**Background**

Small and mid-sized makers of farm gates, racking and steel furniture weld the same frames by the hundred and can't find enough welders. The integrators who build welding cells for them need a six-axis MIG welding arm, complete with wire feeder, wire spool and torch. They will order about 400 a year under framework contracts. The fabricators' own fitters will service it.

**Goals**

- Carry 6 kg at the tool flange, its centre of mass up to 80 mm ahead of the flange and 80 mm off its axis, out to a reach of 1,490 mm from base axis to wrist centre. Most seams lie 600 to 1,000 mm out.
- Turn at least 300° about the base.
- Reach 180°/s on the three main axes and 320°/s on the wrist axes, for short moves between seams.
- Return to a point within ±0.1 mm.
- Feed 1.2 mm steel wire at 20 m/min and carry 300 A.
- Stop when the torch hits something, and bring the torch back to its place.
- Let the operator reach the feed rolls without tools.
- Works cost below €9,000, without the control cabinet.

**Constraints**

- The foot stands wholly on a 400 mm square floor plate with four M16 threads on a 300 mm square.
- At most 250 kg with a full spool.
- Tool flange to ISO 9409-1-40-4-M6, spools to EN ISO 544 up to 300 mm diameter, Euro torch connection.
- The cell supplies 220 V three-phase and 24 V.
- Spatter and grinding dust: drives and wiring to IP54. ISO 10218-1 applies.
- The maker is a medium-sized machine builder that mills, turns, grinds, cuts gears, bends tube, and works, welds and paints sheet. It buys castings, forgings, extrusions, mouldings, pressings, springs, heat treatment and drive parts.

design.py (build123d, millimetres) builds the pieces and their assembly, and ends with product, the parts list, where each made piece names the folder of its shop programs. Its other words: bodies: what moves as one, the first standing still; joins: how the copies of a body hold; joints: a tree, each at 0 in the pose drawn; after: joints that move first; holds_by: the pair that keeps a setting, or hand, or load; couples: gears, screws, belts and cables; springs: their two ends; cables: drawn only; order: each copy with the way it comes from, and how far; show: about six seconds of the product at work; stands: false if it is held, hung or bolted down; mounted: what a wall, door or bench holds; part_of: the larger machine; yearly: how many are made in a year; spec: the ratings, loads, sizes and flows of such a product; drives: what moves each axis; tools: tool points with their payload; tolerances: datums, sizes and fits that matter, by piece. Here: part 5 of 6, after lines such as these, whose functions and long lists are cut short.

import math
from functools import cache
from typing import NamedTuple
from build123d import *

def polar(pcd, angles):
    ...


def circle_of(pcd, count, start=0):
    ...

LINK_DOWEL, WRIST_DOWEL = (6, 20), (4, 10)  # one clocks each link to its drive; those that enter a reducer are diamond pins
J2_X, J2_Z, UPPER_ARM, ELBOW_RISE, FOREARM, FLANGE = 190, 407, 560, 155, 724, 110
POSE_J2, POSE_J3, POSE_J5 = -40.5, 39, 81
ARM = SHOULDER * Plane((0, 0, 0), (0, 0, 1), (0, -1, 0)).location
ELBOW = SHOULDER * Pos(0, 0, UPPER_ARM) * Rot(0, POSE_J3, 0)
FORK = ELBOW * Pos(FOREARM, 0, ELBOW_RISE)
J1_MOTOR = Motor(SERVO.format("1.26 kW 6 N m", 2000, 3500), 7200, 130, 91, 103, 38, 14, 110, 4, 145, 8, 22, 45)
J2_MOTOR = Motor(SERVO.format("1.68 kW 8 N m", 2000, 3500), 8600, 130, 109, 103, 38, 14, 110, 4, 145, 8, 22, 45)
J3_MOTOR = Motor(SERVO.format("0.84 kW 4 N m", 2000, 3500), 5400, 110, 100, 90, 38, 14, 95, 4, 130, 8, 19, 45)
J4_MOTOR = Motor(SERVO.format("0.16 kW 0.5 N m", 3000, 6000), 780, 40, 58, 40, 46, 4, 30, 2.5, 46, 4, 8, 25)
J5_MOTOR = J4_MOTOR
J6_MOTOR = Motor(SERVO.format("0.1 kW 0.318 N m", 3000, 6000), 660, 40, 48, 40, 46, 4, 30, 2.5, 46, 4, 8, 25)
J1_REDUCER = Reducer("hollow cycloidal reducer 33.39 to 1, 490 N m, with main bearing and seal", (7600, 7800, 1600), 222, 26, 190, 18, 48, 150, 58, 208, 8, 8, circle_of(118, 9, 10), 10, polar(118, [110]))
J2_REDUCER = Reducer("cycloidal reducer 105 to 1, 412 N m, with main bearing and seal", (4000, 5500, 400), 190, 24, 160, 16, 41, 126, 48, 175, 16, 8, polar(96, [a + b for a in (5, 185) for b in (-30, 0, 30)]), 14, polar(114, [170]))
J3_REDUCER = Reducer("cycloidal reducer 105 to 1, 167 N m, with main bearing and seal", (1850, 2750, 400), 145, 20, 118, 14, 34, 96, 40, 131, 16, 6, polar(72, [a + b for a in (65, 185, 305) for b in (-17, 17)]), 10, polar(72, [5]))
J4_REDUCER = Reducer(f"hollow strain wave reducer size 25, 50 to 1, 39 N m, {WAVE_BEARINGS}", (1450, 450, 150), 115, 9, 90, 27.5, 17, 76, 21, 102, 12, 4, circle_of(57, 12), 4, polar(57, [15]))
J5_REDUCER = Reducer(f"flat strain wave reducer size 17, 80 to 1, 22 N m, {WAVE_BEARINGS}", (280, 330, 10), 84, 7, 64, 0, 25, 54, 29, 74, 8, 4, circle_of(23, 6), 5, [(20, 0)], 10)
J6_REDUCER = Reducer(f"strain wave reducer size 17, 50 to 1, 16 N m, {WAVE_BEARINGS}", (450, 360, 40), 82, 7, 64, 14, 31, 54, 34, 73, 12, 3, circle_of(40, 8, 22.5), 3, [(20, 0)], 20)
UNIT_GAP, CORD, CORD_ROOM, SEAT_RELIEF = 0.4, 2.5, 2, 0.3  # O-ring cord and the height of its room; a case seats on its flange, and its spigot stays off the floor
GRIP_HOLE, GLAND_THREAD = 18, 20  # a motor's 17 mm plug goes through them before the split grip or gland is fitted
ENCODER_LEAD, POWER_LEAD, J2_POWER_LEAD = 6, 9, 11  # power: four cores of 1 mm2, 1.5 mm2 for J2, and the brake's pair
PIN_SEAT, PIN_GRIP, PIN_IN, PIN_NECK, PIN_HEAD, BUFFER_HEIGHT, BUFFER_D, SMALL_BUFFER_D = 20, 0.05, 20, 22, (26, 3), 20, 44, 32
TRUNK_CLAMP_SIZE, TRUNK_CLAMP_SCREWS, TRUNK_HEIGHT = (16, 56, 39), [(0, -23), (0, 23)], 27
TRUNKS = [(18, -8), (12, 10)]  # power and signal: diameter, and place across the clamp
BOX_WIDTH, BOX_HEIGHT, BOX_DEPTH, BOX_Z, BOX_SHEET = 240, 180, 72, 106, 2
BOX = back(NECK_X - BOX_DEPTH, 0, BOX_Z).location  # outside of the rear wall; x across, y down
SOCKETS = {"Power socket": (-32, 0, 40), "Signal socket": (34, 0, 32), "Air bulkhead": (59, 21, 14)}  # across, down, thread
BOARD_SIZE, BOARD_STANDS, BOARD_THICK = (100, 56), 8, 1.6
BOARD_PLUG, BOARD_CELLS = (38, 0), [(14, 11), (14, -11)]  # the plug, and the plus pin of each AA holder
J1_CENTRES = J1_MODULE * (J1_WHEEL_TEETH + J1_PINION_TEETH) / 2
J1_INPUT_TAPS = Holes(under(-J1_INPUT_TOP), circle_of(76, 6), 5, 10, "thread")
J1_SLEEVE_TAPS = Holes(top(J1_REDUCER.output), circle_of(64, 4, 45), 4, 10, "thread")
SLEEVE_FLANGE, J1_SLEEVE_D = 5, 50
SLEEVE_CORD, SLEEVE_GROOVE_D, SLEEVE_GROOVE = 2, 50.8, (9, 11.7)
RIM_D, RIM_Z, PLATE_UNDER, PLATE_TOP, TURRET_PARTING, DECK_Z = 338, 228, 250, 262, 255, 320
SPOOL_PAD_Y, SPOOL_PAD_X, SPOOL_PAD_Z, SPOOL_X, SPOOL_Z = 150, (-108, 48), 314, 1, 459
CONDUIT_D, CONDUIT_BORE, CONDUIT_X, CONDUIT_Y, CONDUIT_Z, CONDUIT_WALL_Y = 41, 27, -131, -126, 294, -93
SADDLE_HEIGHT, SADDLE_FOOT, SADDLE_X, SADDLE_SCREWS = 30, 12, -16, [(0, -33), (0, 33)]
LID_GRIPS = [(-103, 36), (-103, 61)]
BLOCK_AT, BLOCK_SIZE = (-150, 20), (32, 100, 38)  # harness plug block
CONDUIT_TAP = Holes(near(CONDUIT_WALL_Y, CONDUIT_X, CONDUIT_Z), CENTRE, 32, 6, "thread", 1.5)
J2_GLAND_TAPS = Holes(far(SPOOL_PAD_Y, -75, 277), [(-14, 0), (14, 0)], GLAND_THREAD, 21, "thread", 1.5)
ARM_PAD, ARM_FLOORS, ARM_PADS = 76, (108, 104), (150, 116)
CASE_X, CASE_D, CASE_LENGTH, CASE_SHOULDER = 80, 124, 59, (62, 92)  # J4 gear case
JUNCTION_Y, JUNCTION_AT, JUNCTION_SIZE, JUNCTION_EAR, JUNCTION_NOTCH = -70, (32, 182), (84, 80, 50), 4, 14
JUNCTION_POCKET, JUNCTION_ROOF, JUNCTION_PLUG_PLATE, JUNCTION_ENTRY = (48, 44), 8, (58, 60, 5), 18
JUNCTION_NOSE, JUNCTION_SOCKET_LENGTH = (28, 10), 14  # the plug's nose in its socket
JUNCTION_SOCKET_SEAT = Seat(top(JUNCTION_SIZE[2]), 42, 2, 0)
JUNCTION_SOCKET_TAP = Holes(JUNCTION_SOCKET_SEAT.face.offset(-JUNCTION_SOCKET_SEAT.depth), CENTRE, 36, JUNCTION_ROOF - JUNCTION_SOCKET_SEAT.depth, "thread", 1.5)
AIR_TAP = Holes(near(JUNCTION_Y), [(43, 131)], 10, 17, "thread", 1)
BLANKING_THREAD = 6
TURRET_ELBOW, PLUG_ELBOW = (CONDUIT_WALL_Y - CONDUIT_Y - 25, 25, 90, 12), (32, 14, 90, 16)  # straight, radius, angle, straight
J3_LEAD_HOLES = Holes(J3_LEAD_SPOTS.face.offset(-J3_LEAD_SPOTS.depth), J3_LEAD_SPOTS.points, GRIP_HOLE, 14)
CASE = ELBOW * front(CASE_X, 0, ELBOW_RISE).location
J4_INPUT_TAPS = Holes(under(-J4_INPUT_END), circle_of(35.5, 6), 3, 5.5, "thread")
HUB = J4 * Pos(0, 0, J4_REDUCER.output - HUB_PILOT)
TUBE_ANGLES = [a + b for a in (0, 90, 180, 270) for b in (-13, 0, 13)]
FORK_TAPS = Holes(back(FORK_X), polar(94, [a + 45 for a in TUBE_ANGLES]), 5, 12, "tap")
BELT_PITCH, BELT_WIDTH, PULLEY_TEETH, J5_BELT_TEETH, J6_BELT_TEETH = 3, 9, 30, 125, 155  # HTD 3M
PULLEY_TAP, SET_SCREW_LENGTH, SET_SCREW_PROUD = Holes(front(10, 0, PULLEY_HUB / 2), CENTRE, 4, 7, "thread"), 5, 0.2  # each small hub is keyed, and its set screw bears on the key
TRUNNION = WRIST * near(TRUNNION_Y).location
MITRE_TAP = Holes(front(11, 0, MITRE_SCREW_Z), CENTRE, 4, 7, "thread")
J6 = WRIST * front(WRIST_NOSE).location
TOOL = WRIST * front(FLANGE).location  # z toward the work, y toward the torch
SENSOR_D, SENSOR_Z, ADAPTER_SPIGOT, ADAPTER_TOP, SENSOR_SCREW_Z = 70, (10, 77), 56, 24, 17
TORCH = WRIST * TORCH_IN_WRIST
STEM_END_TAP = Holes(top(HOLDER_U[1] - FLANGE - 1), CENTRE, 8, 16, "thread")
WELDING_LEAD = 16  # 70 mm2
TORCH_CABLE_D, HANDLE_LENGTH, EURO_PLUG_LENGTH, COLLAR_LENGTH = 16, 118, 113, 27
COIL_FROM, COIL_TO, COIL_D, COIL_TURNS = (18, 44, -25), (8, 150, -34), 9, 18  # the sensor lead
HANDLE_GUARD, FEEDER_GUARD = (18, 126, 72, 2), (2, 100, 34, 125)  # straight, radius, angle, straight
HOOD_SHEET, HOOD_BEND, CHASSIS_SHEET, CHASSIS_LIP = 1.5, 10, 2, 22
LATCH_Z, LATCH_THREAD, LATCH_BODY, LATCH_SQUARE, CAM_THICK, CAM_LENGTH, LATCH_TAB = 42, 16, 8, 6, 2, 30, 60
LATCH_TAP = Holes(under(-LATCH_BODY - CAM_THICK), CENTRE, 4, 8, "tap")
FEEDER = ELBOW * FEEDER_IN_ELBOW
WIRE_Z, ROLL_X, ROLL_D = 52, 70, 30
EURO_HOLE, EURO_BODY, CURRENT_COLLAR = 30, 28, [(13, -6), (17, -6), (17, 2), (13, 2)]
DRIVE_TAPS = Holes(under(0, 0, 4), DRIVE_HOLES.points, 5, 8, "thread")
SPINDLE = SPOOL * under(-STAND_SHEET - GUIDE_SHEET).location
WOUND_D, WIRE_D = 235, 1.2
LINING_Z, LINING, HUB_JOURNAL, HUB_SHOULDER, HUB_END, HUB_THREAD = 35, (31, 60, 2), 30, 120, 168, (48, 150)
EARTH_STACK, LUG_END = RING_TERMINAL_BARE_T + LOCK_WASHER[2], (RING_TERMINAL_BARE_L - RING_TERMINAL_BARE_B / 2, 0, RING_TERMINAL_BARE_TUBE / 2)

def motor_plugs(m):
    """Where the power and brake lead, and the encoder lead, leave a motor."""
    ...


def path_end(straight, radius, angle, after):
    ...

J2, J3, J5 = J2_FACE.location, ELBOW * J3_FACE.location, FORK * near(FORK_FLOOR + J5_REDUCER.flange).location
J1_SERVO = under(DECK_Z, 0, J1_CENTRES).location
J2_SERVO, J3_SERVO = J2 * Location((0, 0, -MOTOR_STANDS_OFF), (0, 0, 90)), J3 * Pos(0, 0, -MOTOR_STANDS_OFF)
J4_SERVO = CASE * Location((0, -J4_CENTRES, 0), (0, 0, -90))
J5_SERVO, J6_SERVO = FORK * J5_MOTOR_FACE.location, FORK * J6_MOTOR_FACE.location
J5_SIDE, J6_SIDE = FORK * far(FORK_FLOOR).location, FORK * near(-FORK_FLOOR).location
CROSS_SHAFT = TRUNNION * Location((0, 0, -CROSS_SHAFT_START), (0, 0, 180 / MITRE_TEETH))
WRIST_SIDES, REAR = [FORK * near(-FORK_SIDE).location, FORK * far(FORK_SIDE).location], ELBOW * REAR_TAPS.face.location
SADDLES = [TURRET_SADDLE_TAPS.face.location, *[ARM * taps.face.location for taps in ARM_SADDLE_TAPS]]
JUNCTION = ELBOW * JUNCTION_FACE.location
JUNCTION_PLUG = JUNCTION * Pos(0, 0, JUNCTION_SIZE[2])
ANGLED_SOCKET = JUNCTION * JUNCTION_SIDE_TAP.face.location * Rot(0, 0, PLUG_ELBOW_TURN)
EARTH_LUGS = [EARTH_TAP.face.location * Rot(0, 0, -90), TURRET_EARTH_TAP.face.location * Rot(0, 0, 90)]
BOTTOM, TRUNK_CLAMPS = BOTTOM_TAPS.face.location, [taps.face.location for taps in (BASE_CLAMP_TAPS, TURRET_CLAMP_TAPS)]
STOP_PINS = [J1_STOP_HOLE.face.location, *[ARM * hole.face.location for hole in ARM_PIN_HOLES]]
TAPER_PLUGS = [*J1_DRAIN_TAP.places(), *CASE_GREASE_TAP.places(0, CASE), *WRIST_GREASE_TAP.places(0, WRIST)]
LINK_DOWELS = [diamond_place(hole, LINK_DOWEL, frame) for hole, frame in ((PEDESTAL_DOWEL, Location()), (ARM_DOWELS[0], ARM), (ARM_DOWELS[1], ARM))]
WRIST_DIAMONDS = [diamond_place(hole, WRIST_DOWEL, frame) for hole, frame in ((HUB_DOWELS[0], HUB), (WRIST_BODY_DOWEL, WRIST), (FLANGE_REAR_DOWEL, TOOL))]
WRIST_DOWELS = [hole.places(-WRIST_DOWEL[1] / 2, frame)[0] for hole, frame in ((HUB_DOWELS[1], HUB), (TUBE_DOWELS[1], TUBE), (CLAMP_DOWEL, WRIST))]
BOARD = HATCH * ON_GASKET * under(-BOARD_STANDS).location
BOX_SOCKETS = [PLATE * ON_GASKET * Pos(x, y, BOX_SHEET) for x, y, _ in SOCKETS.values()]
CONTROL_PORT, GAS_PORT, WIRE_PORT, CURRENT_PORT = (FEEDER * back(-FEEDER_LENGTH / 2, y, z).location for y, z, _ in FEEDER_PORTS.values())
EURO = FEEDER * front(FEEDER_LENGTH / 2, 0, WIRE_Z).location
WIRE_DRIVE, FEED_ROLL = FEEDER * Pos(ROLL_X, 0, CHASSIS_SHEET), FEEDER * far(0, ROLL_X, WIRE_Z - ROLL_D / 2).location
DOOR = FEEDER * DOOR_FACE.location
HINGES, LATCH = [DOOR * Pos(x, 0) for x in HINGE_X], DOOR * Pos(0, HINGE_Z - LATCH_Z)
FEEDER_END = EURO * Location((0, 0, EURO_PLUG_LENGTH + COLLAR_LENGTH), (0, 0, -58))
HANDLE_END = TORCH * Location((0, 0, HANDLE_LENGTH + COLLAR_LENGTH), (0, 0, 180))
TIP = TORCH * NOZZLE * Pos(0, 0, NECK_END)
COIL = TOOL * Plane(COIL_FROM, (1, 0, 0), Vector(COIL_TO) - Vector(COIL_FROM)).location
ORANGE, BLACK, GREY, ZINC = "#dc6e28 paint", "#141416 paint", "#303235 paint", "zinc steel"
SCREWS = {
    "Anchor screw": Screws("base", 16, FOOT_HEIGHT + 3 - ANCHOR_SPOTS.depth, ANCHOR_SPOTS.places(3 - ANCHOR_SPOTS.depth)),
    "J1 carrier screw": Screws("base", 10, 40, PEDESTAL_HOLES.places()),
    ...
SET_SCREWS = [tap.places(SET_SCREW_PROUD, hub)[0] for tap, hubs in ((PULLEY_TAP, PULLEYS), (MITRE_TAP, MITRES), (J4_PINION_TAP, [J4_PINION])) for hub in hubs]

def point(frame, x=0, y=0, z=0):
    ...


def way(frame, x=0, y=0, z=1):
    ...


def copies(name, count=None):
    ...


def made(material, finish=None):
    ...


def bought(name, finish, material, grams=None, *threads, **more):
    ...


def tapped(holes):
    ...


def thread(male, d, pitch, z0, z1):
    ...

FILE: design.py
def motor_pieces(axis, m):
    end = [thread(False, 6, 1, m.shaft_length, m.shaft_length - 16)] if m.size > 60 else []
    shares = {"stator": (0.58, []), "rotor": (0.22, end), "brake": (0.15, []), "encoder": (0.05, [])}
    return {f"{axis} motor {part}": bought(m.name, "steel" if part == "rotor" else BLACK, "steel", round(share * m.grams), *threads) for part, (share, threads) in shares.items()}


def reducer_pieces(axis, r, output, finish, output_taps=(), input_taps=()):
    case_grams, output_grams, input_grams = r.grams
    return {f"{axis} reducer case": bought(r.name, finish, "steel", case_grams),
            f"{axis} reducer {output}": bought(r.name, "steel", "steel", output_grams, *map(tapped, [r.taps, *output_taps])),
            f"{axis} reducer input": bought(r.name, "steel", "steel", input_grams, *map(tapped, input_taps))}


def motor_case(axis):
    return [f"{axis} motor {part}-1" for part in ("stator", "brake", "encoder")]


MADE = {
    "Base": made("ductile iron", BLACK), "Turret": made("ductile iron", ORANGE), "Upper arm": made("ductile iron", ORANGE),
    **{name: made("aluminium A356", ORANGE) for name in ("Elbow housing", "Rear cover", "Forearm tube", "Wrist fork", "Wrist cover", "Wrist body")},  # the links are heat treated to T6 before they are machined
    **{name: made("alloy steel 42CrMo4") for name in ("Centre gear", "J1 pinion", "J4 wheel", "J4 pinion")},
    **{name: made("steel C45") for name in ("J1 sleeve", "J4 sleeve", "Trunnion", "Cross shaft")},
    **{name: made("mild steel S235", "blackened steel") for name in ("J2 stop", "Stop pin")}, "Tool flange": made("steel C45", "blackened steel"), "Post": made("free-cutting steel 11SMnPb30", ORANGE),
    "Gear case": made("aluminium 6061-T6"), "Output hub": made("aluminium 7075-T6"), "Junction box": made("aluminium 6061-T6", ORANGE),
    "Sensor adapter": made("aluminium 6061-T6", BLACK), "Torch holder": made("aluminium 6061-T6", "aluminium"), "Torch cap": made("aluminium 6061-T6", "aluminium"),
    "Spool spindle": made("aluminium 6061-T6"), "Spool guard": made("PP", "white plastic"), "Brake washer": made("steel DC01", ZINC), "Brake spring": made("spring steel"),
    **{name: made("steel DC01", BLACK) for name in ("Connector box", "Socket plate", "Battery cover", "Spool stand")}, "Guide arm": made("mild steel S235", BLACK),
    **{name: made("steel DC01", GREY) for name in ("Feeder carrier", "Feeder bracket", "Feeder chassis")},
    "Turret lid": made("steel DC01", ORANGE), **{name: made("steel DC01", "#e8781e paint") for name in ("Feeder hood", "Feeder door")},
    "Motor plate": made("mild steel S235", ZINC), "Bottom cover": made("steel DC01", ZINC), "Zero plate": made("aluminium 5052-H32", "aluminium"),
    **{name: made("rubber NBR", "black rubber") for name in ("Plate gasket", "Battery gasket", "Bottom gasket", "Lid gasket", "Rear gasket", "Wrist gasket")}, "Box gasket": made("foam", "black rubber"),
    "Battery board": made("FR4", "green plastic"),
}
TORCH_SET, SENSOR = "air-cooled robot MIG torch 350 A with 1.3 m cable and Euro plug", "torch collision sensor with spring-loaded piston and 24 V break contact"
FEED_UNIT, WIRE_SPOOL = "wire feed drive on an insulating foot, with worm gear motor 24 V 65 W and encoder to IP54 with sealed lead, and rolls for 1.2 mm wire", "D270 spool with 15 kg of 1.2 mm steel welding wire"
CURRENT_PLUG = "insulated welding panel plug 400 A with 13 mm pin"
BEARING_6812, BEARING_6711, BEARING_6900 = "ball bearing 6812, 60 x 78 x 10", "sealed ball bearing 6711-2RS, 55 x 68 x 7", "sealed ball bearing 6900-2RS, 10 x 22 x 6"
NEEDLE_BEARING, TORQUE_HINGE, QUARTER_TURN = "needle roller bearing HK4020 in a drawn cup, bore 40", "friction torque hinge 40 x 40 for countersunk M4, 0.5 N m", "quarter-turn latch M16 with wing knob, detent and cranked cam 30"
JUNCTION_PAIR = "keyed multi-pole connector with an air contact, 400 V 16 A"
BOUGHT = {
    **{name: {"bought": f"{s.standard} M{s.d}x{s.length}", "finish": s.finish} for name, s in SCREWS.items()},
    **motor_pieces("J1", J1_MOTOR), **motor_pieces("J2", J2_MOTOR), **motor_pieces("J3", J3_MOTOR),
    **motor_pieces("J4", J4_MOTOR), **motor_pieces("J5", J5_MOTOR), **motor_pieces("J6", J6_MOTOR),
    **reducer_pieces("J1", J1_REDUCER, "carrier", "steel", [J1_SLEEVE_TAPS], [J1_INPUT_TAPS]),
    **reducer_pieces("J2", J2_REDUCER, "carrier", ORANGE), **reducer_pieces("J3", J3_REDUCER, "carrier", ORANGE),
    **reducer_pieces("J4", J4_REDUCER, "output", "steel", input_taps=[J4_INPUT_TAPS]),
    **reducer_pieces("J5", J5_REDUCER, "output", "steel"), **reducer_pieces("J6", J6_REDUCER, "output", "steel"),
    **{f"{axis} O-ring": {"bought": f"ORING {r.body - 8}x{CORD}"} for axis, r in (("J1", J1_REDUCER), ("J2", J2_REDUCER), ("J3", J3_REDUCER))},
    **{f"{kind} dowel": bought(f"diamond locating pin {d} x {length}, steel, hardened and ground, press-fit shank p6, head e8", "steel", "hardened steel, 60 HRC")
       for kind, (d, length) in (("Link", LINK_DOWEL), ("Wrist diamond", WRIST_DOWEL))},
    "Wrist dowel": {"bought": "ISO2338 {}x{}".format(*WRIST_DOWEL)}, "Shaft key": bought("parallel key DIN6885 A 3 x 3 x 10, steel C45", "steel", "steel C45"),
    **{f"{name} washer": bought(f"serrated lock washer M{d}, DIN 6798 A", ZINC, "spring steel") for name, d in (("Box", 6), ("Socket plate", 4), ("Battery cover", 4), ("Lid", 5))},
    "Set screw": {"bought": f"ISO4026 M4x{SET_SCREW_LENGTH}"}, "Stop dowel": bought("hardened dowel pin 12 m6 x 40, steel, ISO 8734", "steel", "hardened steel, 60 HRC"), "Flange dowel": {"bought": "ISO2338 6x12"},
    "Sleeve O-ring": {"bought": f"ORING {J1_SLEEVE_D}x{SLEEVE_CORD}"}, "Hole plug": bought("push-in sealing plug for a 6.6 mm hole", "#dc6e28 plastic", "TPE"),
    **{name: {"bought": f"CLINCH M{d}"} for name, d in (("Box nut", 4), ("Hood nut", 4), ("Carrier nut", 5), ("Bracket nut", 6))}, "Board standoff": {"bought": f"STANDOFF M3x{BOX_SHEET + BOARD_STANDS}"},
    "Anchor screw": bought("socket head screw M16, 40 long, drawn down to the floor plate", "blackened steel", "steel", None, thread(True, 16, 2, 0, -SCREWS["Anchor screw"].length), hosted=True),
    "Anchor washer": {"bought": "ISO7089 M16", "finish": "blackened steel"},
    "Earth lug": bought("bare ring terminal 6 mm2, M6", "tin", "copper, tinned", 2.1), "Lock washer": bought("high-collar lock washer M6, DIN 7980, 6.1 x 9.9 x 1.6", ZINC, "spring steel"),
    **{name: bought(f"split cable gland M20 x 1.5 for {d} mm cable", "black plastic", "PA6", None, thread(True, GLAND_THREAD, 1.5, 0, -10)) for name, d in (("Gland", ENCODER_LEAD), ("Power gland", J2_POWER_LEAD))},
    **{name: bought(f"split strain relief bush for an {GRIP_HOLE} mm hole and {d} mm cable", "black rubber", "rubber") for name, d in (("Cord grip", ENCODER_LEAD), ("Power cord grip", POWER_LEAD))},
    "Trunk clamp": bought("split cable clamp for an 18 and a 12 mm cable", "black plastic", "PA6"),
    **{f"Shaft bearing {ring}": bought(BEARING_6900, "steel", "steel", grams) for ring, grams in (("inner", 3), ("outer", 7))},
    **{f"Pinion bearing {part}": bought(NEEDLE_BEARING, "steel", "steel", grams) for part, grams in (("cup", 28), ("needles", 23))},
    **{f"Gear bearing {ring}": bought(BEARING_6812, "steel", "steel", grams) for ring, grams in (("inner", 38), ("outer", 66))},
    **{f"Cheek bearing {ring}": bought(BEARING_6711, "steel", "steel", grams) for ring, grams in (("inner", 19), ("outer", 34))},
    **{name: bought(f"rotary shaft seal {size}, type A, nbr", "black rubber", "rubber NBR") for name, size in (("Motor seal", "40 x 62 x 7"), ("J1 sleeve seal", "50 x 72 x 8"), ("J4 sleeve seal", "25 x 35 x 7"), ("Cross shaft seal", "10 x 19 x 7"))},
    **{name: bought(f"timing pulley HTD 3M, 30 teeth, 9 mm belt, one flange at the {side}, bore 8 with keyway", "steel", "steel", 68, tapped(PULLEY_TAP)) for name, side in (("Motor pulley", "hub"), ("Pulley", "far end"))},
    **{f"{axis} belt": bought(f"timing belt round-tooth 3 mm, 9 wide, endless, {teeth * BELT_PITCH} long, {teeth} teeth", "black rubber", "rubber", flexible=True) for axis, teeth in (("J5", J5_BELT_TEETH), ("J6", J6_BELT_TEETH))},
    "Mitre gear": bought("hardened mitre gear module 1.5, 20 teeth, bore 10 with keyway", "blackened steel", "steel", 50, tapped(MITRE_TAP)),
    **{name: bought(f"polyurethane ring buffer {d} x {PIN_NECK} x {BUFFER_HEIGHT}, 92 Shore A", "black plastic", "TPU") for name, d in (("Stop buffer", BUFFER_D), ("Small stop buffer", SMALL_BUFFER_D))},
    "Stop pad": bought("hardened steel rest pad 20 x 15 with spanner flats and M6 x 10 stud", "blackened steel", "steel", 37, thread(True, 6, 1, 0, -10)),
    "Box standoff": bought("hexagon standoff M6 x 70, male and female", ZINC, "steel", None, thread(True, 6, 1, 0, -10), thread(False, 6, 1, 70, 58)),
    "Power socket": bought("keyed circular panel socket M40, 32 poles, 400 V 25 A", "aluminium", "aluminium", 120, thread(True, 40, 1.5, 0, -18)),
    "Signal socket": bought("keyed circular panel socket M32, 41 poles, 50 V 3 A", "aluminium", "aluminium", 80, thread(True, 32, 1.5, 0, -18)),
    "Control socket": bought("keyed circular panel socket M24, 10 poles, 50 V 5 A, to IP54 with potted leads", "aluminium", "aluminium", 35, thread(True, 24, 1.5, 0, -14)),
    **{name: bought(f"panel nut M{d} x {pitch}", "brass", "brass", None, thread(False, d, pitch, 0, high))
       for name, d, pitch, high in (("Latch nut", LATCH_THREAD, 1, 3), ("Power socket nut", 40, 1.5, 5), ("Signal socket nut", 32, 1.5, 5), ("Control socket nut", 24, 1.5, 4), ("Gas valve nut", 10, 1, 4), ("Air bulkhead nut", 14, 1, 4))},
    **{name: bought(f"insulating panel nut M{d} x {pitch}", "black plastic", "PA6", None, thread(False, d, pitch, 0, high))
       for name, d, pitch, high in (("Wire inlet nut", 12, 1, 5), ("Current plug nut", 24, 1.5, 6), ("Euro socket nut", EURO_HOLE, 1.5, 6))},
    "Air bulkhead": bought("push-in bulkhead union M14 x 1 for 6 mm tube", "chrome", "brass", None, thread(True, 14, 1, 0, -18)),
    "Plug block": bought("harness junction block with keyed plugs, 400 V 25 A", "grey plastic", "PA6", 140),
    "Conduit elbow": bought("swivel conduit elbow M32 x 1.5 for 42 mm conduit", "black plastic", "PA6", None, thread(True, 32, 1.5, 0, -8)),
    "Conduit saddle": bought("conduit saddle for 42 mm conduit", "black plastic", "PA6"),
    "Junction plug": bought(f"flanged plug of a {JUNCTION_PAIR}, with entry for 42 mm conduit", "black plastic", "PA6"),
    "Junction socket": bought(f"panel socket M36 of a {JUNCTION_PAIR}", "black plastic", "PA6", None, thread(True, JUNCTION_SOCKET_TAP.d, 1.5, -JUNCTION_SOCKET_SEAT.depth, -JUNCTION_SOCKET_LENGTH)),
    **{name: bought("screw plug DIN 908 M10 x 1", finish, "steel", None, thread(True, 10, 1, 0, -8)) for name, finish in (("Grease plug", ZINC), ("Arm grease plug", ORANGE))},
    "Drain plug": bought("screw plug DIN 910 M10 x 1", ZINC, "steel", None, thread(True, 10, 1, 0, -8)),
    "Taper plug": bought("taper screw plug DIN906 M10x1, steel, hexagon socket 5", "blackened steel", "steel", None, thread(True, 10, 1, 0, -8)),
    "Filler plug": bought("screw plug DIN 908 M16 x 1.5", ZINC, "steel", None, thread(True, 16, 1.5, 0, -8)),
    "Plug washer": bought("sealing washer 10 x 21 x 1.5", "#d8b020 plastic", "PA6"),
    "Angled socket": bought("angled circular socket M20, 12 poles, 50 V 5 A", "aluminium", "aluminium", None, thread(True, 20, 1.5, 0, -9)),
    "Blanking cap": bought("blanking cap M20 x 1.5", "black plastic", "PA6", None, thread(True, 20, 1.5, 0, -BLANKING_THREAD)),
    "Air elbow": bought("push-in bulkhead elbow M10 x 1 for 6 mm tube at both ends", "black plastic", "PA6", None, thread(True, 10, 1, 0, -AIR_TAP.depth)),
    "Sensor housing": bought(SENSOR, "aluminium", "aluminium", 380), "Sensor stem": bought(SENSOR, "blackened steel", "steel", 420, tapped(STEM_END_TAP)),
    "Sensor switch": bought(SENSOR, "black plastic", "PA6", 30), "Stem washer": bought("thick washer DIN 6340 M8, 8.4 x 23 x 4", ZINC, "steel"),
    "Torch handle": bought(TORCH_SET, "black plastic", "PA6", 320), "Torch neck": bought(TORCH_SET, "chrome", "brass", 260),
    "Torch insulator": bought(TORCH_SET, "black plastic", "bakelite"), "Contact tip": bought(TORCH_SET, "copper", "copper"), "Gas nozzle": bought(TORCH_SET, "copper", "copper"),
    **{name: bought(TORCH_SET, "#d0d0d0 plastic", "PA6") for name in ("Torch collar", "Plug collar")},
    **{name: bought(TORCH_SET, "black rubber", "rubber", 120) for name in ("Torch guard", "Plug guard")},
    "Euro plug": bought(TORCH_SET, "black plastic", "PA6", 240, thread(False, 33, 2, 7, 18)),
    "Euro socket": bought("Euro torch socket 400 A in an insulating flange, with wire guide tube", "black plastic", "brass", 190, thread(True, EURO_HOLE, 1.5, 0, -EURO_BODY), thread(True, 33, 2, 6, 18)),
    "Wire drive": bought(FEED_UNIT, "dark grey paint", "aluminium", 2100, tapped(DRIVE_TAPS)), "Feed roll": bought(FEED_UNIT, "steel", "steel", 110),
    "Gas valve": bought("solenoid gas valve 24 V 6 W to IP54, with sealed lead and bulkhead stem", "brass", "brass", 150, thread(True, 10, 1, -CHASSIS_SHEET, 18)),
    "Wire inlet": bought("wire conduit coupling M12 x 1 with insulating liner", "brass", "brass", None, thread(True, 12, 1, 0, -12)),
    "Current plug": bought(CURRENT_PLUG, "black plastic", "PA6", None, thread(True, 24, 1.5, 0, -14)), "Current pin": bought(CURRENT_PLUG, "brass", "brass"),
    "Feeder foot": bought("spacer 6.4 x 16 x 4", "blackened steel", "steel"),
    "Spool": bought(WIRE_SPOOL, "black plastic", "PS", 600), "Spool wire": bought(WIRE_SPOOL, "copper", "steel", 15000),
    "Spool hub": bought("wire spool hub 50 mm to EN ISO 544, with drive pin", "black plastic", "PA6-GF30", None, thread(True, HUB_THREAD[0], 3, HUB_THREAD[1], HUB_END)),
    "Spool knob": bought("ring nut M48 x 3 for a wire spool hub", "black plastic", "PA6", None, thread(False, HUB_THREAD[0], 3, 0, 16)),
    "Brake lining": bought("friction washer 31 x 60 x 2", "dark grey plastic", "phenolic laminate"), "Spring washer": bought("large or penny washer ISO7093 M8, 24 x 2, zinc steel", ZINC, "steel"),
    "Fixed hinge leaf": bought(TORQUE_HINGE, BLACK, "zinc", 38), "Moving hinge leaf": bought(TORQUE_HINGE, BLACK, "zinc", 27),
    "Latch housing": bought(QUARTER_TURN, "chrome", "zinc", None, thread(True, LATCH_THREAD, 1, 0, -LATCH_BODY)), "Latch knob": bought(QUARTER_TURN, BLACK, "zinc", None, tapped(LATCH_TAP)),
    "Latch cam": bought("cranked cam 30 for a quarter-turn latch", ZINC, "steel"),
}
HOOD_NUT_COPIES = copies("Hood nut", 14)  # four and two in the chassis, four in the hood, four in the door
BODIES = {
    "base": ["Base-1"],
    "turret": ["Turret-1", *copies("Hole plug", 6), "J1 reducer case-1", "J1 O-ring-1", "Gear bearing outer-1", "J1 sleeve seal-1", *copies("Motor seal", 2), *motor_case("J1"), *motor_case("J2"),
               "Plug block-1", "Lid gasket-1", "Turret lid-1", "Gland-1", "Power gland-1", "Cord grip-1", "Power cord grip-1", *copies("Lid washer", 6), "Trunk clamp-2", "Earth lug-2", "Lock washer-2", "Conduit elbow-1", "Conduit saddle-1", *copies("Grease plug", 2), "Filler plug-1",
               "J2 reducer case-1", "J2 O-ring-1", "J2 stop-1", "Stop dowel-1", "Stop pad-1", "Pinion bearing cup-1", "Spool stand-1", "Guide arm-1", "Spool spindle-1", "Brake lining-1", "Brake washer-1", "Brake spring-1", "Spring washer-1"],
    "J1 input": ["J1 reducer input-1", "Centre gear-1", "Gear bearing inner-1"],
    "J1 rotor": ["J1 motor rotor-1", "J1 pinion-1", "Pinion bearing needles-1"],
    "J2 rotor": ["J2 motor rotor-1", "J2 reducer input-1"],
    "spool": ["Spool hub-1", "Spool-1", "Spool wire-1", "Spool guard-1", "Spool knob-1"],
    "upper arm": ["Upper arm-1", "J2 reducer carrier-1", "J3 reducer carrier-1", "Conduit saddle-2", "Conduit saddle-3", "Arm grease plug-1",
                  "Link dowel-2", "Link dowel-3", "Stop pin-2", "Stop pin-3", "Stop buffer-2", "Small stop buffer-1"],
    "elbow": ["Elbow housing-1", "J3 reducer case-1", "J3 O-ring-1", "Motor seal-3", *motor_case("J3"), *motor_case("J4"), "Rear gasket-1", "Rear cover-1", "Junction box-1", "Junction plug-1",
              "Angled socket-1", "Junction socket-1", "Blanking cap-1", "Air elbow-1", "Cord grip-2", "Power cord grip-2", "Plug washer-1", "Drain plug-1", "Grease plug-3", "Taper plug-2", "Zero plate-1", "Gear case-1", "J4 sleeve seal-1", "J4 reducer case-1",
              *copies("Carrier nut", 4), *copies("Bracket nut", 4), *HOOD_NUT_COPIES[:10], *copies("Fixed hinge leaf", 2), "Current plug-1", "Current pin-1", "Current plug nut-1",
              *copies("Post", 4), "Feeder carrier-1", "Feeder bracket-1", *copies("Feeder foot", 4), "Feeder chassis-1", "Feeder hood-1", "Wire drive-1", "Control socket-1", "Control socket nut-1",
              "Gas valve-1", "Gas valve nut-1", "Wire inlet-1", "Wire inlet nut-1", "Euro socket-1", "Euro socket nut-1", "Euro plug-1", "Plug collar-1", "Plug guard-1"],
    "J3 rotor": ["J3 motor rotor-1", "J3 reducer input-1"],
    "J4 input": ["J4 reducer input-1", "J4 wheel-1"],
    "J4 rotor": ["J4 motor rotor-1", "J4 pinion-1", "Set screw-7"],
    "feed roll": ["Feed roll-1"],
    "door": ["Feeder door-1", *HOOD_NUT_COPIES[10:], *copies("Moving hinge leaf", 2), "Latch housing-1", "Latch nut-1"],
    "latch": ["Latch knob-1", "Latch cam-1"],
    "forearm": ["Forearm tube-1", "J4 reducer output-1", "Output hub-1", "J4 sleeve-1", "Wrist fork-1", *copies("Wrist gasket", 2), *copies("Wrist cover", 2), *copies("Motor plate", 2),
                *motor_case("J5"), *motor_case("J6"), "J5 belt-1", "J6 belt-1", "J5 reducer case-1", "Cheek bearing outer-1", "Wrist diamond dowel-1", *copies("Wrist dowel", 2)],
    "J5 rotor": ["J5 motor rotor-1", "Motor pulley-1", "Set screw-1"],
    "J5 input": ["J5 reducer input-1", "Pulley-1", "Set screw-2"],
    "J6 rotor": ["J6 motor rotor-1", "Motor pulley-2", "Set screw-3"],
    "wrist": ["Wrist body-1", "J5 reducer output-1", "Trunnion-1", "Cheek bearing inner-1", *copies("Shaft bearing outer", 2), "Cross shaft seal-1", "J6 reducer case-1", "Wrist diamond dowel-2", "Taper plug-3"],
    "cross shaft": ["Cross shaft-1", *copies("Shaft bearing inner", 2), *copies("Shaft key", 2), "Pulley-2", "Set screw-4", "Mitre gear-1", "Set screw-5"],
    "J6 input": ["J6 reducer input-1", "Mitre gear-2", "Set screw-6"],
    "tool": ["Tool flange-1", "J6 reducer output-1", "Wrist diamond dowel-3", "Wrist dowel-3", "Flange dowel-1", "Sensor adapter-1", "Sensor housing-1", "Sensor stem-1", "Sensor switch-1", "Stem washer-1", "Torch holder-1", "Torch cap-1",
             "Torch handle-1", "Torch collar-1", "Torch guard-1", "Torch neck-1", "Torch insulator-1", "Contact tip-1", "Gas nozzle-1"],
}
WORLD, X, Y, Z = Location(), (1, 0, 0), (0, 1, 0), (0, 0, 1)


def hinge(name, on, moves, frame, axis, limits=None):
    return {"name": name, "type": "hinge", "on": on, "moves": moves, "at": point(frame), "axis": way(frame, *axis), **({"range": limits} if limits else {})}


def spinning(body, on, frame, axis=Z):
    return hinge(body, on, body, frame, axis)


def geared(follows, drive, ratio, follower, driver, **more):
    return {"follows": follows, "drive": drive, "ratio": ratio, "between": [follower, driver], **more}


def drive(axis, rated, peak, speed, **more):
    return {"joint": axis, "by": [f"{axis} motor stator-1", f"{axis} motor rotor-1"], "rated": rated, "peak": peak, "speed": speed, "brake": True, **more}


# ---------------------------------------------------------------- order of assembly
def put(names, frame=WORLD, side=Z, travel=60):
    return {"put": [names] if isinstance(names, str) else names, "from": way(frame, *side), "travel": travel}


def first(*names):
    return {"put": list(names)}


def screw_in(name, travel=None):
    s = SCREWS[name]
    return put(copies(name), s.places[0], Z, travel or s.length + 2)


def through_scallops(name):
    """These screws are laid into the tube's pockets from the side, three to a pocket."""
    s = SCREWS[name]
    pockets = [FORK_TAPS.face.location * Rot(0, 0, angle + 45) for angle in TUBE_ANGLES[1::3]]
    return [{"put": copies(name)[3 * k:3 * k + 3], "path": [[(s.length + 2) * v for v in way(s.places[0])], [30 * v for v in way(FORK * pocket, *X)]]} for k, pocket in enumerate(pockets)]


def set_screw(k):
    return put(f"Set screw-{k}", SET_SCREWS[k - 1], Z, 8)


def from_inside(near_nuts, far_nuts):
    return [put(near_nuts, ELBOW, Y, 10), put(far_nuts, ELBOW, (0, -1, 0), 10)]


def dowel_in(kind, k):
    return put(f"{kind} dowel-{k}", {"Link": LINK_DOWELS, "Wrist diamond": WRIST_DIAMONDS, "Wrist": WRIST_DOWELS}[kind][k - 1], Z, 12)


def stop_pin_steps(k, buffer):
    """The ring goes over the pin's shank before the pin is pressed in."""
    return [group(f"stop pin {k}", first(f"Stop pin-{k}"), put(buffer, STOP_PINS[k - 1], DOWN, 45)), put(f"@stop pin {k}", STOP_PINS[k - 1], Z, 25)]


def on_washers(name):
    s = SCREWS[f"{name} screw"]
    return [put(copies(f"{name} washer", len(s.places)), s.places[0], Z, 10), screw_in(f"{name} screw")]


def group(name, *steps):
    return {"group": name, "steps": list(steps)}


def motor(axis):
    return first(*motor_case(axis), f"{axis} motor rotor-1")


def cycloid_steps(axis, frame, seal):
    """A J2 or J3 reducer from the near side, then its seal and its motor with the input gear from the far side."""
    return [group(f"{axis} reducer", first(f"{axis} reducer case-1", f"{axis} reducer carrier-1"), put(f"{axis} O-ring-1", frame, DOWN, 20)),
            put(f"@{axis} reducer", frame), screw_in(f"{axis} case screw"), put(seal, frame, DOWN, 20),
            group(f"{axis} motor", motor(axis), put(f"{axis} reducer input-1", frame, Z, 45), screw_in(f"{axis} end screw")),
            put(f"@{axis} motor", frame, DOWN, 100), screw_in(f"{axis} motor screw")]


def belt_motor_steps(axis, frame, k):
    """The motor is plugged to its leads before it goes into the bay. The belt slides onto its pulley, the driven pulley slides into the belt, and the plate is pulled taut and screwed down."""
    return [group(f"{axis} motor", motor(axis), put(f"Motor plate-{k}", frame, Z, 30), screw_in(f"{axis} motor screw"), put(f"Motor pulley-{k}", frame, Z, 25), set_screw(2 * k - 1)),
            put(f"@{axis} motor", frame, Z, 130), put(f"{axis} belt-1", frame, Z, 15), put(f"Pulley-{k}", frame, Z, 25), set_screw(2 * k), screw_in(f"{axis} plate screw")]


DOWN = (0, 0, -1)
TURRET_STEPS = [
    first("Turret-1"), put(copies("Hole plug", 6), travel=8), put("J1 sleeve seal-1", side=DOWN, travel=70), put(["Pinion bearing cup-1", "Pinion bearing needles-1"], travel=70),
    group("J1 reducer", first("J1 reducer case-1", "J1 reducer carrier-1", "J1 reducer input-1"), put("J1 O-ring-1"), put("Centre gear-1"), screw_in("Centre gear screw"),
          put(["Gear bearing inner-1", "Gear bearing outer-1"]), group("J1 sleeve", first("J1 sleeve-1"), put("Sleeve O-ring-1", travel=130)), put("@J1 sleeve", side=DOWN, travel=140), screw_in("J1 sleeve screw")),
    put("@J1 reducer", side=DOWN, travel=90), screw_in("J1 case screw")]
BOX_STEPS = [
    first("Connector box-1"), put(copies("Box nut", 8), BOARD),
    group("socket plate", first("Socket plate-1"), put([f"{name}-1" for name in SOCKETS], BOX), put([f"{name} nut-1" for name in SOCKETS], BOARD)),
    put("Plate gasket-1", BOX), put("@socket plate", BOX), *on_washers("Socket plate")]
BATTERY_STEPS = [first("Battery cover-1"), put(copies("Board standoff", 4), BOX), put("Battery board-1", BOARD), screw_in("Board screw")]
ELBOW_STEPS = [
    first("Elbow housing-1"), *cycloid_steps("J3", J3, "Motor seal-3"),
    group("gear case", first("Gear case-1"), put(["J4 sleeve seal-1", "Taper plug-2"], CASE, DOWN, 15)), put("@gear case", CASE, Z, 90), screw_in("Gear case screw"),
    group("J4 reducer", first("J4 reducer case-1", "J4 reducer output-1", "J4 reducer input-1"), put("J4 wheel-1", CASE, DOWN, 15), screw_in("J4 wheel screw")),
    put("@J4 reducer", CASE, Z, 70), screw_in("J4 case screw"),
    group("J4 motor", motor("J4"), put("J4 pinion-1", CASE, Z, 25), set_screw(7)),
    {"put": ["@J4 motor"], "path": [point(Rot(0, POSE_J2 + POSE_J3, 0), *move) for move in ((-34, 0, 0), (0, 0, 24), (-160, 0, 0))]}, screw_in("J4 motor screw"),
    group("hub", first("Output hub-1"), put("J4 sleeve-1", HUB, Z, 100), dowel_in("Wrist diamond", 1), dowel_in("Wrist", 1)), put("@hub", HUB, Z, 100), screw_in("Hub screw"),
    put("Drain plug-1", ELBOW, DOWN, 12), put("Plug washer-1", J3, Z, 10), put("Grease plug-3", J3, Z, 12), put(["Air elbow-1", "Blanking cap-1"], J3, Z, 20), put(["Cord grip-2", "Power cord grip-2"], REAR, Z, 14),
    put("Zero plate-1", J3, Z, 10), screw_in("Zero plate screw"),
    group("junction box", first("Junction box-1"), put("Angled socket-1", JUNCTION, X, 15), put("Junction socket-1", JUNCTION, Z, 20)), put("@junction box", JUNCTION), screw_in("Junction screw")]
WRIST_STEPS = [
    first("Wrist fork-1"), group("wrist body", first("Wrist body-1"), dowel_in("Wrist diamond", 2), put("Taper plug-3", TAPER_PLUGS[2], Z, 10)), put("@wrist body", FORK, X, 140),
    put(["J5 reducer case-1", "J5 reducer output-1", "J5 reducer input-1"], J5_SIDE), screw_in("J5 output screw"),
    group("trunnion", first("Trunnion-1"), put(["Cheek bearing inner-1", "Cheek bearing outer-1"], TRUNNION, Z, 15), put("Cross shaft seal-1", TRUNNION, Z, 25),
          put(["Shaft bearing inner-1", "Shaft bearing outer-1"], TRUNNION, DOWN, 10),
          group("cross shaft", first("Cross shaft-1"), put(["Shaft bearing inner-2", "Shaft bearing outer-2"], TRUNNION, DOWN, 50)),  # pressed on first, while an anvil reaches its inner ring
          put("@cross shaft", TRUNNION, Z, 50), put(copies("Shaft key", 2), CROSS_SHAFT, X, 10), put("Mitre gear-1", TRUNNION, DOWN, 25), set_screw(5)),
    put("@trunnion", TRUNNION, Z, 70), screw_in("Trunnion screw"), screw_in("J5 case screw"),  # the case is tightened last, in line with the cheek's bearing
    group("J6 reducer", first("J6 reducer case-1", "J6 reducer output-1", "J6 reducer input-1"), put("Mitre gear-2", J6, DOWN, 25), set_screw(6)),
    put("@J6 reducer", J6), screw_in("J6 case screw"), group("flange", first("Tool flange-1"), dowel_in("Wrist diamond", 3)), put("@flange", TOOL, Z, 10), screw_in("Flange screw")]
WRIST_DRIVE_STEPS = [
    *belt_motor_steps("J5", J5_SERVO, 1), *belt_motor_steps("J6", J6_SERVO, 2),
    put("Wrist gasket-1", J6_SIDE), put("Wrist cover-1", J6_SIDE), screw_in("Near cover screw"), put("Wrist gasket-2", J5_SIDE), put("Wrist cover-2", J5_SIDE), screw_in("Far cover screw")]
HOOD_STEPS = [
    first("Feeder hood-1"), put(HOOD_NUT_COPIES[6:10], DOOR, DOWN, 10),
    group("door", first("Feeder door-1"), put(HOOD_NUT_COPIES[10:], DOOR, DOWN, 10), put([*copies("Fixed hinge leaf", 2), *copies("Moving hinge leaf", 2)], DOOR, Z, 10), screw_in("Door hinge screw"),
          put(["Latch housing-1", "Latch knob-1"], LATCH, Z, 15), put("Latch nut-1", LATCH, DOWN, 15), put("Latch cam-1", LATCH, DOWN, 10), screw_in("Latch screw")),
    put("@door", DOOR, Z, 20), screw_in("Hood hinge screw")]

FEEDER_STEPS = [
    group("carrier", first("Feeder carrier-1"), *from_inside(copies("Carrier nut", 4)[:2], copies("Carrier nut", 4)[2:])), group("bracket", first("Feeder bracket-1"), put(copies("Bracket nut", 4), ELBOW, DOWN, 10)),
    put(copies("Post", 4), ELBOW), put("@carrier", ELBOW), screw_in("Post screw"), put("@bracket", ELBOW), screw_in("Near skirt screw"), screw_in("Far skirt screw"),
    put(copies("Feeder foot", 4), ELBOW),
    group("feeder", first("Feeder chassis-1"), *from_inside(HOOD_NUT_COPIES[:4], HOOD_NUT_COPIES[4:6]),
          put(["Control socket-1", "Wire inlet-1", "Current plug-1", "Current pin-1"], WIRE_PORT, Z, 30), put(["Control socket nut-1", "Wire inlet nut-1", "Current plug nut-1"], WIRE_PORT, DOWN, 30),
          put("Gas valve-1", GAS_PORT, DOWN, 45), put("Gas valve nut-1", GAS_PORT, Z, 45), put("Euro socket-1", EURO, Z, 40), put("Euro socket nut-1", EURO, DOWN, 40),
          put(["Wire drive-1", "Feed roll-1"], FEEDER, Z, 180), screw_in("Wire drive screw")),
    put("@feeder", FEEDER), screw_in("Feeder screw"), group("hood", *HOOD_STEPS), put("@hood", FEEDER, Z, 180), screw_in("Near hood screw"), screw_in("Far hood screw")]
TORCH_STEPS = [
    put("Flange dowel-1", TOOL, Z, 10), put("Sensor adapter-1", TOOL, Z, 10), screw_in("Adapter screw"),
    put(["Sensor housing-1", "Sensor stem-1", "Sensor switch-1"], TOOL, Z, 20), *[put(name, place, Z, 12) for name, place in zip(copies("Sensor screw"), SCREWS["Sensor screw"].places)],
    put("Torch holder-1", TOOL, Z, 35), put("Stem washer-1", TOOL), screw_in("Stem end screw"), screw_in("Stem screw"), dowel_in("Wrist", 3),
    put(["Torch handle-1", "Torch collar-1", "Torch guard-1", "Torch neck-1", "Torch insulator-1", "Contact tip-1", "Gas nozzle-1"], TORCH, X, 30),
    put("Torch cap-1", TORCH, X, 20), screw_in("Cap screw"), put(["Euro plug-1", "Plug collar-1", "Plug guard-1"], EURO, Z, 14)]
ORDER = [
    first("Base-1"), *stop_pin_steps(1, "Stop buffer-1"), put(copies("Hole plug", 14)[6:], travel=120), put("Taper plug-1", side=Y, travel=12), dowel_in("Link", 1),
    group("turret", *TURRET_STEPS), put("@turret", travel=120), screw_in("J1 carrier screw"),
    put("Earth lug-1", BOX), put("Lock washer-1", BOX), screw_in("Base earth screw"), put(copies("Box standoff", 4), BOX), put("Box gasket-1", BOX, Z, 80), group("connector box", *BOX_STEPS), put("@connector box", BOX, Z, 80), *on_washers("Box"),
    put("Battery gasket-1", BOX), group("battery cover", *BATTERY_STEPS), put("@battery cover", BOX), *on_washers("Battery cover"),
    put("Trunk clamp-1", side=DOWN, travel=110), screw_in("Base clamp screw"), put("Bottom gasket-1", BOTTOM, Z, 15), put("Bottom cover-1", BOTTOM, Z, 15), screw_in("Bottom screw"),
    put(copies("Anchor washer", 4), travel=10), screw_in("Anchor screw"),
    put("Motor seal-1"), group("J1 motor", motor("J1"), put("J1 pinion-1", side=DOWN), screw_in("J1 end screw")), put("@J1 motor", travel=125), screw_in("J1 motor screw"),
    put(copies("Grease plug", 2), travel=12), put("Filler plug-1", J2), *cycloid_steps("J2", J2, "Motor seal-2"), put("Stop dowel-1", J2), group("J2 stop", first("J2 stop-1"), put("Stop pad-1", travel=12)), put("@J2 stop", J2), screw_in("J2 stop screw"),
    group("upper arm", first("Upper arm-1"), *stop_pin_steps(2, "Stop buffer-2"), *stop_pin_steps(3, "Small stop buffer-1"), dowel_in("Link", 2), dowel_in("Link", 3)),
    put("@upper arm", ARM), screw_in("J2 output screw"), put("Arm grease plug-1", ARM),
    group("elbow", *ELBOW_STEPS), put("@elbow", ARM, DOWN, 20), screw_in("J3 output screw"),
    put("Forearm tube-1", HUB), screw_in("Tube rear screw"), dowel_in("Wrist", 2), group("wrist", *WRIST_STEPS), put("@wrist", HUB), *through_scallops("Tube front screw"), *WRIST_DRIVE_STEPS,
    put("Earth lug-2", travel=70), put("Lock washer-2", travel=70), screw_in("Turret earth screw", 70), put("Plug block-1", travel=70), screw_in("Block screw", 70),
    put("Trunk clamp-2", travel=70), screw_in("Turret clamp screw", 70), put(["Gland-1", "Power gland-1"], side=Y), put("Conduit elbow-1", J2),
    put("Conduit saddle-1"), screw_in("Turret saddle screw"), put(["Conduit saddle-2", "Conduit saddle-3"], ARM), screw_in("Arm saddle screw"),
    put("Junction plug-1", JUNCTION), screw_in("Junction plug screw"), put("Rear gasket-1", REAR), put("Rear cover-1", REAR), screw_in("Rear cover screw"),
    put("Lid gasket-1"), group("lid", first("Turret lid-1"), put(["Cord grip-1", "Power cord grip-1"], travel=10)), put("@lid", travel=20), *on_washers("Lid"),
    *FEEDER_STEPS, *TORCH_STEPS,
    group("spool stand", first("Spool stand-1"), put("Guide arm-1", SPINDLE), put("Spool spindle-1", SPINDLE), screw_in("Spindle screw"), screw_in("Guide arm screw")),
    put("@spool stand", SPINDLE), screw_in("Stand screw"), put("Brake lining-1", SPINDLE, Z, 110), put("Spool hub-1", SPINDLE, Z, 110),
    put("Brake washer-1", SPINDLE), put("Brake spring-1", SPINDLE), put("Spring washer-1", SPINDLE), screw_in("Brake screw", 50), put(["Spool-1", "Spool wire-1"], SPINDLE, Z, 130), put("Spool guard-1", SPINDLE), put("Spool knob-1", SPINDLE)]


# ---------------------------------------------------------------- cables
def via(body, frame, *stations):
    """Stations of a cable, each a point and a heading in the frame."""
    return [[body, point(frame, *at), way(frame, *heading)] for at, heading in stations]


def plugged(body, frame, plug):
    return via(body, frame * plug.location, ((0, 0, 0), DOWN))


def cable(d, *runs, finish="black rubber"):
    return {"d": d, "finish": finish, "through": [station for run in runs for station in run]}


BACKWARD, NEAR, EARTH, AIR = (-1, 0, 0), (0, -1, 0), "#3c9a3c plastic", "blue plastic"
LOOP_RADIUS, LOOP_Z, LOOM_D = 56, 37, 8
BLOCK_FRONT, BLOCK_NEAR = BLOCK_AT[0] + BLOCK_SIZE[0] / 2, BLOCK_AT[1] - BLOCK_SIZE[1] / 2


def up_the_sleeve(side, x, y, z):
    """A loop under the deck, on the near or the far side, that rolls as J1 turns, and the rise from it into the sleeve."""
    r = LOOP_RADIUS
    return via("base", WORLD, ((x + r, y + side * 2 * r, z), X), ((x + 2 * r, y + side * r, z), (0, -side, 0)), ((x + r, y, z), BACKWARD), ((x, y, z + r), Z))


def trunk(socket, d, y):
    """From a socket of the connector box through the base's clamp, its loop, the J1 sleeve and the turret's clamp to the plug block."""
    half, z = TRUNK_CLAMP_SIZE[0] / 2, PLATE_TOP + TRUNK_HEIGHT
    clamped = lambda body, clamp, ends: via(body, clamp, *[((x, y, TRUNK_HEIGHT), BACKWARD) for x in ends])
    return cable(d, via("base", socket, ((0, 0, -18), DOWN)), clamped("base", TRUNK_CLAMPS[0], (half, -half)), up_the_sleeve(math.copysign(1, y), 0, y, LOOP_Z),
                 via("turret", WORLD, ((0, y, z - 3.1 * d), Z), ((-3.1 * d, y, z), BACKWARD)), clamped("turret", TRUNK_CLAMPS[1], (half, -half)), via("turret", WORLD, ((BLOCK_FRONT, y, z), BACKWARD)))


def loom(u, v):
    """One of the four leads that run on inside the conduit."""
    return cable(LOOM_D, via("turret", WORLD, ((BLOCK_FRONT - 11 + u, BLOCK_NEAR, CONDUIT_Z - 5 + v), NEAR), ((CONDUIT_X + u, CONDUIT_WALL_Y + 8, CONDUIT_Z + v), NEAR)))


def j1_lead(d, grip, plug):
    x, y = grip
    return cable(d, via("turret", WORLD, ((BLOCK_FRONT, y, 284), X), ((x, y, 284 + x - BLOCK_FRONT), Z), ((x, y, 330), Z), ((x + 5, J1_CENTRES - plug.origin.Y, 396), Z)), plugged("turret", J1_SERVO, plug))


def j2_lead(d, gland, y, reach, plug):
    x, _, z = gland.position
    end, out = (J2_SERVO * plug.location).position, SPOOL_PAD_Y + 28
    return cable(d, via("turret", WORLD, ((BLOCK_FRONT, y, z - 5), X), ((x, y + x - BLOCK_FRONT, z), Y), ((x, out, z), Y), ((x + reach, out + reach, z), X), ((end.X - 60, out + reach, z), X)), plugged("turret", J2_SERVO, plug))


def from_junction(x, z):
    return via("elbow", ELBOW, ((x, JUNCTION_Y - JUNCTION_SIZE[2] + JUNCTION_SOCKET_LENGTH, z), Y), ((x, -52, z), Y))


def j3_lead(d, grip, z, reach, plug):
    end, (_, y, low) = (ELBOW.inverse() * J3_SERVO * plug.location).position, grip.position
    return cable(d, from_junction(21, z), via("elbow", ELBOW, ((-8, y - 14, z - 6), (-2, 1, -0.7)), ((-33, y, 130), DOWN), ((-33, y, low + 28), DOWN), ((-61, y, low), BACKWARD), ((-78, y, low), BACKWARD),
                                             ((-reach, y + 75, 20 + end.Z), (0, 1, -0.9))), plugged("elbow", J3_SERVO, plug))


def j4_lead(x, plug):
    return cable(5, from_junction(x, 196), plugged("elbow", J4_SERVO, plug))


def wrist_lead(x, z, u, v, servo, plug):
    """From the junction socket through the J4 sleeve and the forearm tube to a wrist motor."""
    end = (FORK.inverse() * servo * plug.location).position
    return cable(5, from_junction(x, z), via("elbow", ELBOW, ((CASE_X - 8, u, ELBOW_RISE + v), X)),
                 via("forearm", FORK, ((180 - FOREARM, u, v), X), ((-232, 0.35 * end.Y, 0.85 * end.Z), (1, end.Y / 140, 0))), plugged("forearm", servo, plug))


def coil_stations():
    """The sensor's lead is a retractile cord, moulded in a helix."""
    rise = math.dist(COIL_FROM, COIL_TO) / COIL_TURNS
    return [((x, y, rise * k / 3), (-y, x, rise / math.tau)) for k, (x, y) in enumerate(circle_of(COIL_D, 3, 90) * COIL_TURNS)]


SHOULDER_LOOP = [((72, -185, 285), (0.3, -1, -0.15)), ((146, -252, 314), (1, -0.05, 0.85)), ((189, -191, 387), (-0.1, 1, 0.4))]  # the conduit stands off the shoulder, for the slack that J2 needs
CONDUIT_BOW = [((-13, -210, 43), (0.15, -1, 0.15)), ((1, -272, 90), (0.25, -0.4, 1)), ((25, -242, 171), (0.2, 1, 0.6))]  # it stands well off the arm, for the slack that J3 needs
CABLES = [
    *[trunk(socket, d, y) for socket, (d, y) in zip(BOX_SOCKETS, TRUNKS)],
    cable(3.6, via("base", BOX_SOCKETS[0], ((-9, -11, -18), DOWN)), via("base", WORLD, ((-200, -68, 145), NEAR)), via("base", EARTH_LUGS[0], (LUG_END, BACKWARD)), finish=EARTH),
    cable(3.6, via("turret", EARTH_LUGS[1], (LUG_END, X)), via("turret", WORLD, ((BLOCK_AT[0] - 11, BLOCK_NEAR, 267), Y)), finish=EARTH),
    cable(3, via("base", BOARD, ((*BOARD_PLUG, BOARD_THICK), Z)), via("base", WORLD, ((-200, 85, 120), DOWN)), via("base", BOX_SOCKETS[1], ((0, -11, -18), Z)), finish="red plastic"),  # its loop lets the battery cover come off
    *[j1_lead(*run) for run in zip((POWER_LEAD, ENCODER_LEAD), LID_GRIPS, motor_plugs(J1_MOTOR))],
    *[j2_lead(*run) for run in zip((ENCODER_LEAD, J2_POWER_LEAD), J2_GLAND_TAPS.places(), (54, 38), (50, 35), motor_plugs(J2_MOTOR)[::-1])],
    *[loom(u, v) for u in (-4.2, 4.2) for v in (-2.9, 5.5)],
    cable(CONDUIT_D, via("turret", CONDUIT_TAP.face.location * path_end(*TURRET_ELBOW), ((0, 0, 0), Z)), via("turret", SADDLES[0], ((-10, 0, SADDLE_HEIGHT), X), ((10, 0, SADDLE_HEIGHT), X)),
          via("turret", WORLD, *SHOULDER_LOOP[:2]), via("upper arm", WORLD, SHOULDER_LOOP[2]),
          via("upper arm", ARM, ((55, 0, ARM_FLOORS[0] + SADDLE_HEIGHT), (1, 0, -0.1)), ((150, 0, 114), X), ((440, 0, 116), X), ((UPPER_ARM - 17, 0, ARM_FLOORS[1] + SADDLE_HEIGHT), (1, 0, 0.12))),
          via("elbow", ELBOW, *CONDUIT_BOW), via("elbow", JUNCTION_PLUG, ((0, 0, JUNCTION_PLUG_PLATE[2] + JUNCTION_ENTRY), DOWN))),
    *[j3_lead(*run) for run in zip((POWER_LEAD, ENCODER_LEAD), J3_LEAD_HOLES.places(), (186, 177.5), (108, 116), motor_plugs(J3_MOTOR))],
    *[j4_lead(x, plug) for x, plug in zip((34, 27), motor_plugs(J4_MOTOR))],
    *[wrist_lead(*run, plug) for run, plug in zip(((36, 170, -3.5, -3.5, J5_SERVO), (43, 173, -3.5, 3.5, J5_SERVO)), motor_plugs(J5_MOTOR))],
    *[wrist_lead(*run, plug) for run, plug in zip(((36, 180, 3.5, -3.5, J6_SERVO), (43, 183, 3.5, 3.5, J6_SERVO)), motor_plugs(J6_MOTOR))],
    cable(6, via("elbow", CONTROL_PORT, ((0, 0, -14), DOWN)), via("elbow", WIRE_DRIVE, ((-160, -28, 77), NEAR))),
    cable(4, via("elbow", CONTROL_PORT, ((-7, 0, -14), DOWN)), via("elbow", FEEDER, ((-108, -38, 82), DOWN), ((-121, -45, 63), BACKWARD))),
    cable(8, via("elbow", GAS_PORT, ((0, 0, -52), DOWN)), via("elbow", FEEDER, ((0, -66, 24), X), ((96, -66, 30), X)), via("elbow", EURO, ((-EURO_HOLE / 2, 0, 6 - EURO_BODY), X)), finish=AIR),
    cable(WELDING_LEAD, via("elbow", CURRENT_PORT, ((0, 0, -28), DOWN)), via("elbow", FEEDER, ((-30, 53, 15), X), ((87, 53, 15), X)),
          via("elbow", EURO, ((*polar(EURO_HOLE, [-35])[0], 9 - EURO_BODY), (*polar(2, [145])[0], 0)))),
    cable(3, via("elbow", CONTROL_PORT, ((0, -7, -14), DOWN)), via("elbow", FEEDER, ((110, -12, 138), X)), via("elbow", EURO, ((0, EURO_HOLE / 2, -18), NEAR))),
    cable(WIRE_D, via("elbow", WIRE_PORT, ((0, 0, 19), DOWN), ((0, 0, -12), DOWN)), via("elbow", FEEDER, ((ROLL_X - 60, 0, WIRE_Z), X)), via("elbow", EURO, ((0, 0, EURO_PLUG_LENGTH), Z)), finish="copper"),
    cable(WIRE_D, via("tool", TIP, ((0, 0, 30), Z), ((0, 0, 96), Z)), finish="copper"),
    cable(TORCH_CABLE_D, via("elbow", FEEDER_END * path_end(*FEEDER_GUARD), ((0, 0, 0), Z)), via("elbow", ELBOW, ((640, 108, 236), (1, -0.05, 0.03))),
          via("wrist", ELBOW, ((784, 30, 249), (1, -0.6, 0.06))), via("tool", HANDLE_END * path_end(*HANDLE_GUARD), ((0, 0, 0), DOWN))),
    cable(4, via("tool", TOOL, ((4, 39, SENSOR_Z[0]), DOWN), ((12, 41, -12), (0.3, 0, -1))), via("tool", COIL, *coil_stations()), via("tool", HANDLE_END, ((10, 0, 5), (-1, 0, -0.2)))),
    cable(5, via("elbow", JUNCTION, ((6, -4, JUNCTION_SIZE[2] - JUNCTION_SOCKET_LENGTH), (1, 0, -1))), via("elbow", ANGLED_SOCKET, ((0, 0, -9), Z))),
    cable(1.5, via("elbow", ELBOW, ((79, -85, 137), Z), ((79, -92, 162), Z)), finish="grey plastic"),  # the blanking cap's tether
    cable(6, via("base", BOX_SOCKETS[2], ((0, 0, -18), DOWN)), via("base", WORLD, ((-150, 56, 50), X), ((-60, 96, 24), (1, 0.4, -0.1))), up_the_sleeve(1, -14, 5, 19),
          via("turret", WORLD, ((-14, 5, 247), Z), ((-34, 5, 267), BACKWARD), ((-64, 3, 267), BACKWARD), ((-86, -19, 267), NEAR), ((-86, -24, 267), NEAR), ((-112, -52, 274), (-1, -0.5, 0.3)),
              ((CONDUIT_X, CONDUIT_WALL_Y + 8, CONDUIT_Z - 10), NEAR)), finish=AIR),
    cable(6, from_junction(28, 171), via("elbow", ELBOW, ((36, -28, 151), (0.3, 0, -1))), via("elbow", AIR_TAP.places(0, ELBOW)[0], ((0, 0, -AIR_TAP.depth), Z)), finish=AIR),
]

PRESSED_IN = {
    "Base-1": ["Stop pin-1", "Link dowel-1", *copies("Hole plug", 14)[6:]], "Connector box-1": copies("Box nut", 8), "Battery cover-1": copies("Board standoff", 4),
    "Turret-1": ["J1 sleeve seal-1", *copies("Motor seal", 2), "Pinion bearing cup-1", *copies("Hole plug", 6)], "Centre gear-1": ["Gear bearing inner-1"], "Turret lid-1": ["Cord grip-1", "Power cord grip-1"],
    "Upper arm-1": ["Stop pin-2", "Stop pin-3", "Link dowel-2", "Link dowel-3"], "Elbow housing-1": ["Motor seal-3", "Cord grip-2", "Power cord grip-2"],
    "Gear case-1": ["J4 sleeve seal-1"], "Output hub-1": ["J4 sleeve-1", "Wrist diamond dowel-1", "Wrist dowel-1"], "Forearm tube-1": ["Wrist dowel-2"], "Wrist body-1": ["Wrist diamond dowel-2"],
    "Trunnion-1": ["Cheek bearing inner-1", *copies("Shaft bearing outer", 2), "Cross shaft seal-1"], "Cross shaft-1": copies("Shaft bearing inner", 2),
    "Tool flange-1": ["Wrist diamond dowel-3", "Flange dowel-1"], "Torch holder-1": ["Wrist dowel-3"],
    "Feeder carrier-1": copies("Carrier nut", 4), "Feeder bracket-1": copies("Bracket nut", 4), "Feeder chassis-1": HOOD_NUT_COPIES[:6], "Feeder hood-1": HOOD_NUT_COPIES[6:10], "Feeder door-1": HOOD_NUT_COPIES[10:],
}

product = {
    "name": "Six-axis MIG welding arm",
    "yearly": 400,
    "pieces": {**{name: {"folder": name.lower().replace(" ", "_"), **piece} for name, piece in MADE.items()}, **BOUGHT},
    "bodies": {body: names + [copy for name, s in SCREWS.items() if s.body == body for copy in copies(name)] for body, names in BODIES.items()},
    "joins": [*[[copy, host, "press"] for host, pressed in PRESSED_IN.items() for copy in pressed],
              ["Box gasket-1", "Base-1", "glue"], ["Torch holder-1", "Sensor stem-1", "clamp"], ["Torch handle-1", "Torch holder-1", "clamp"]],
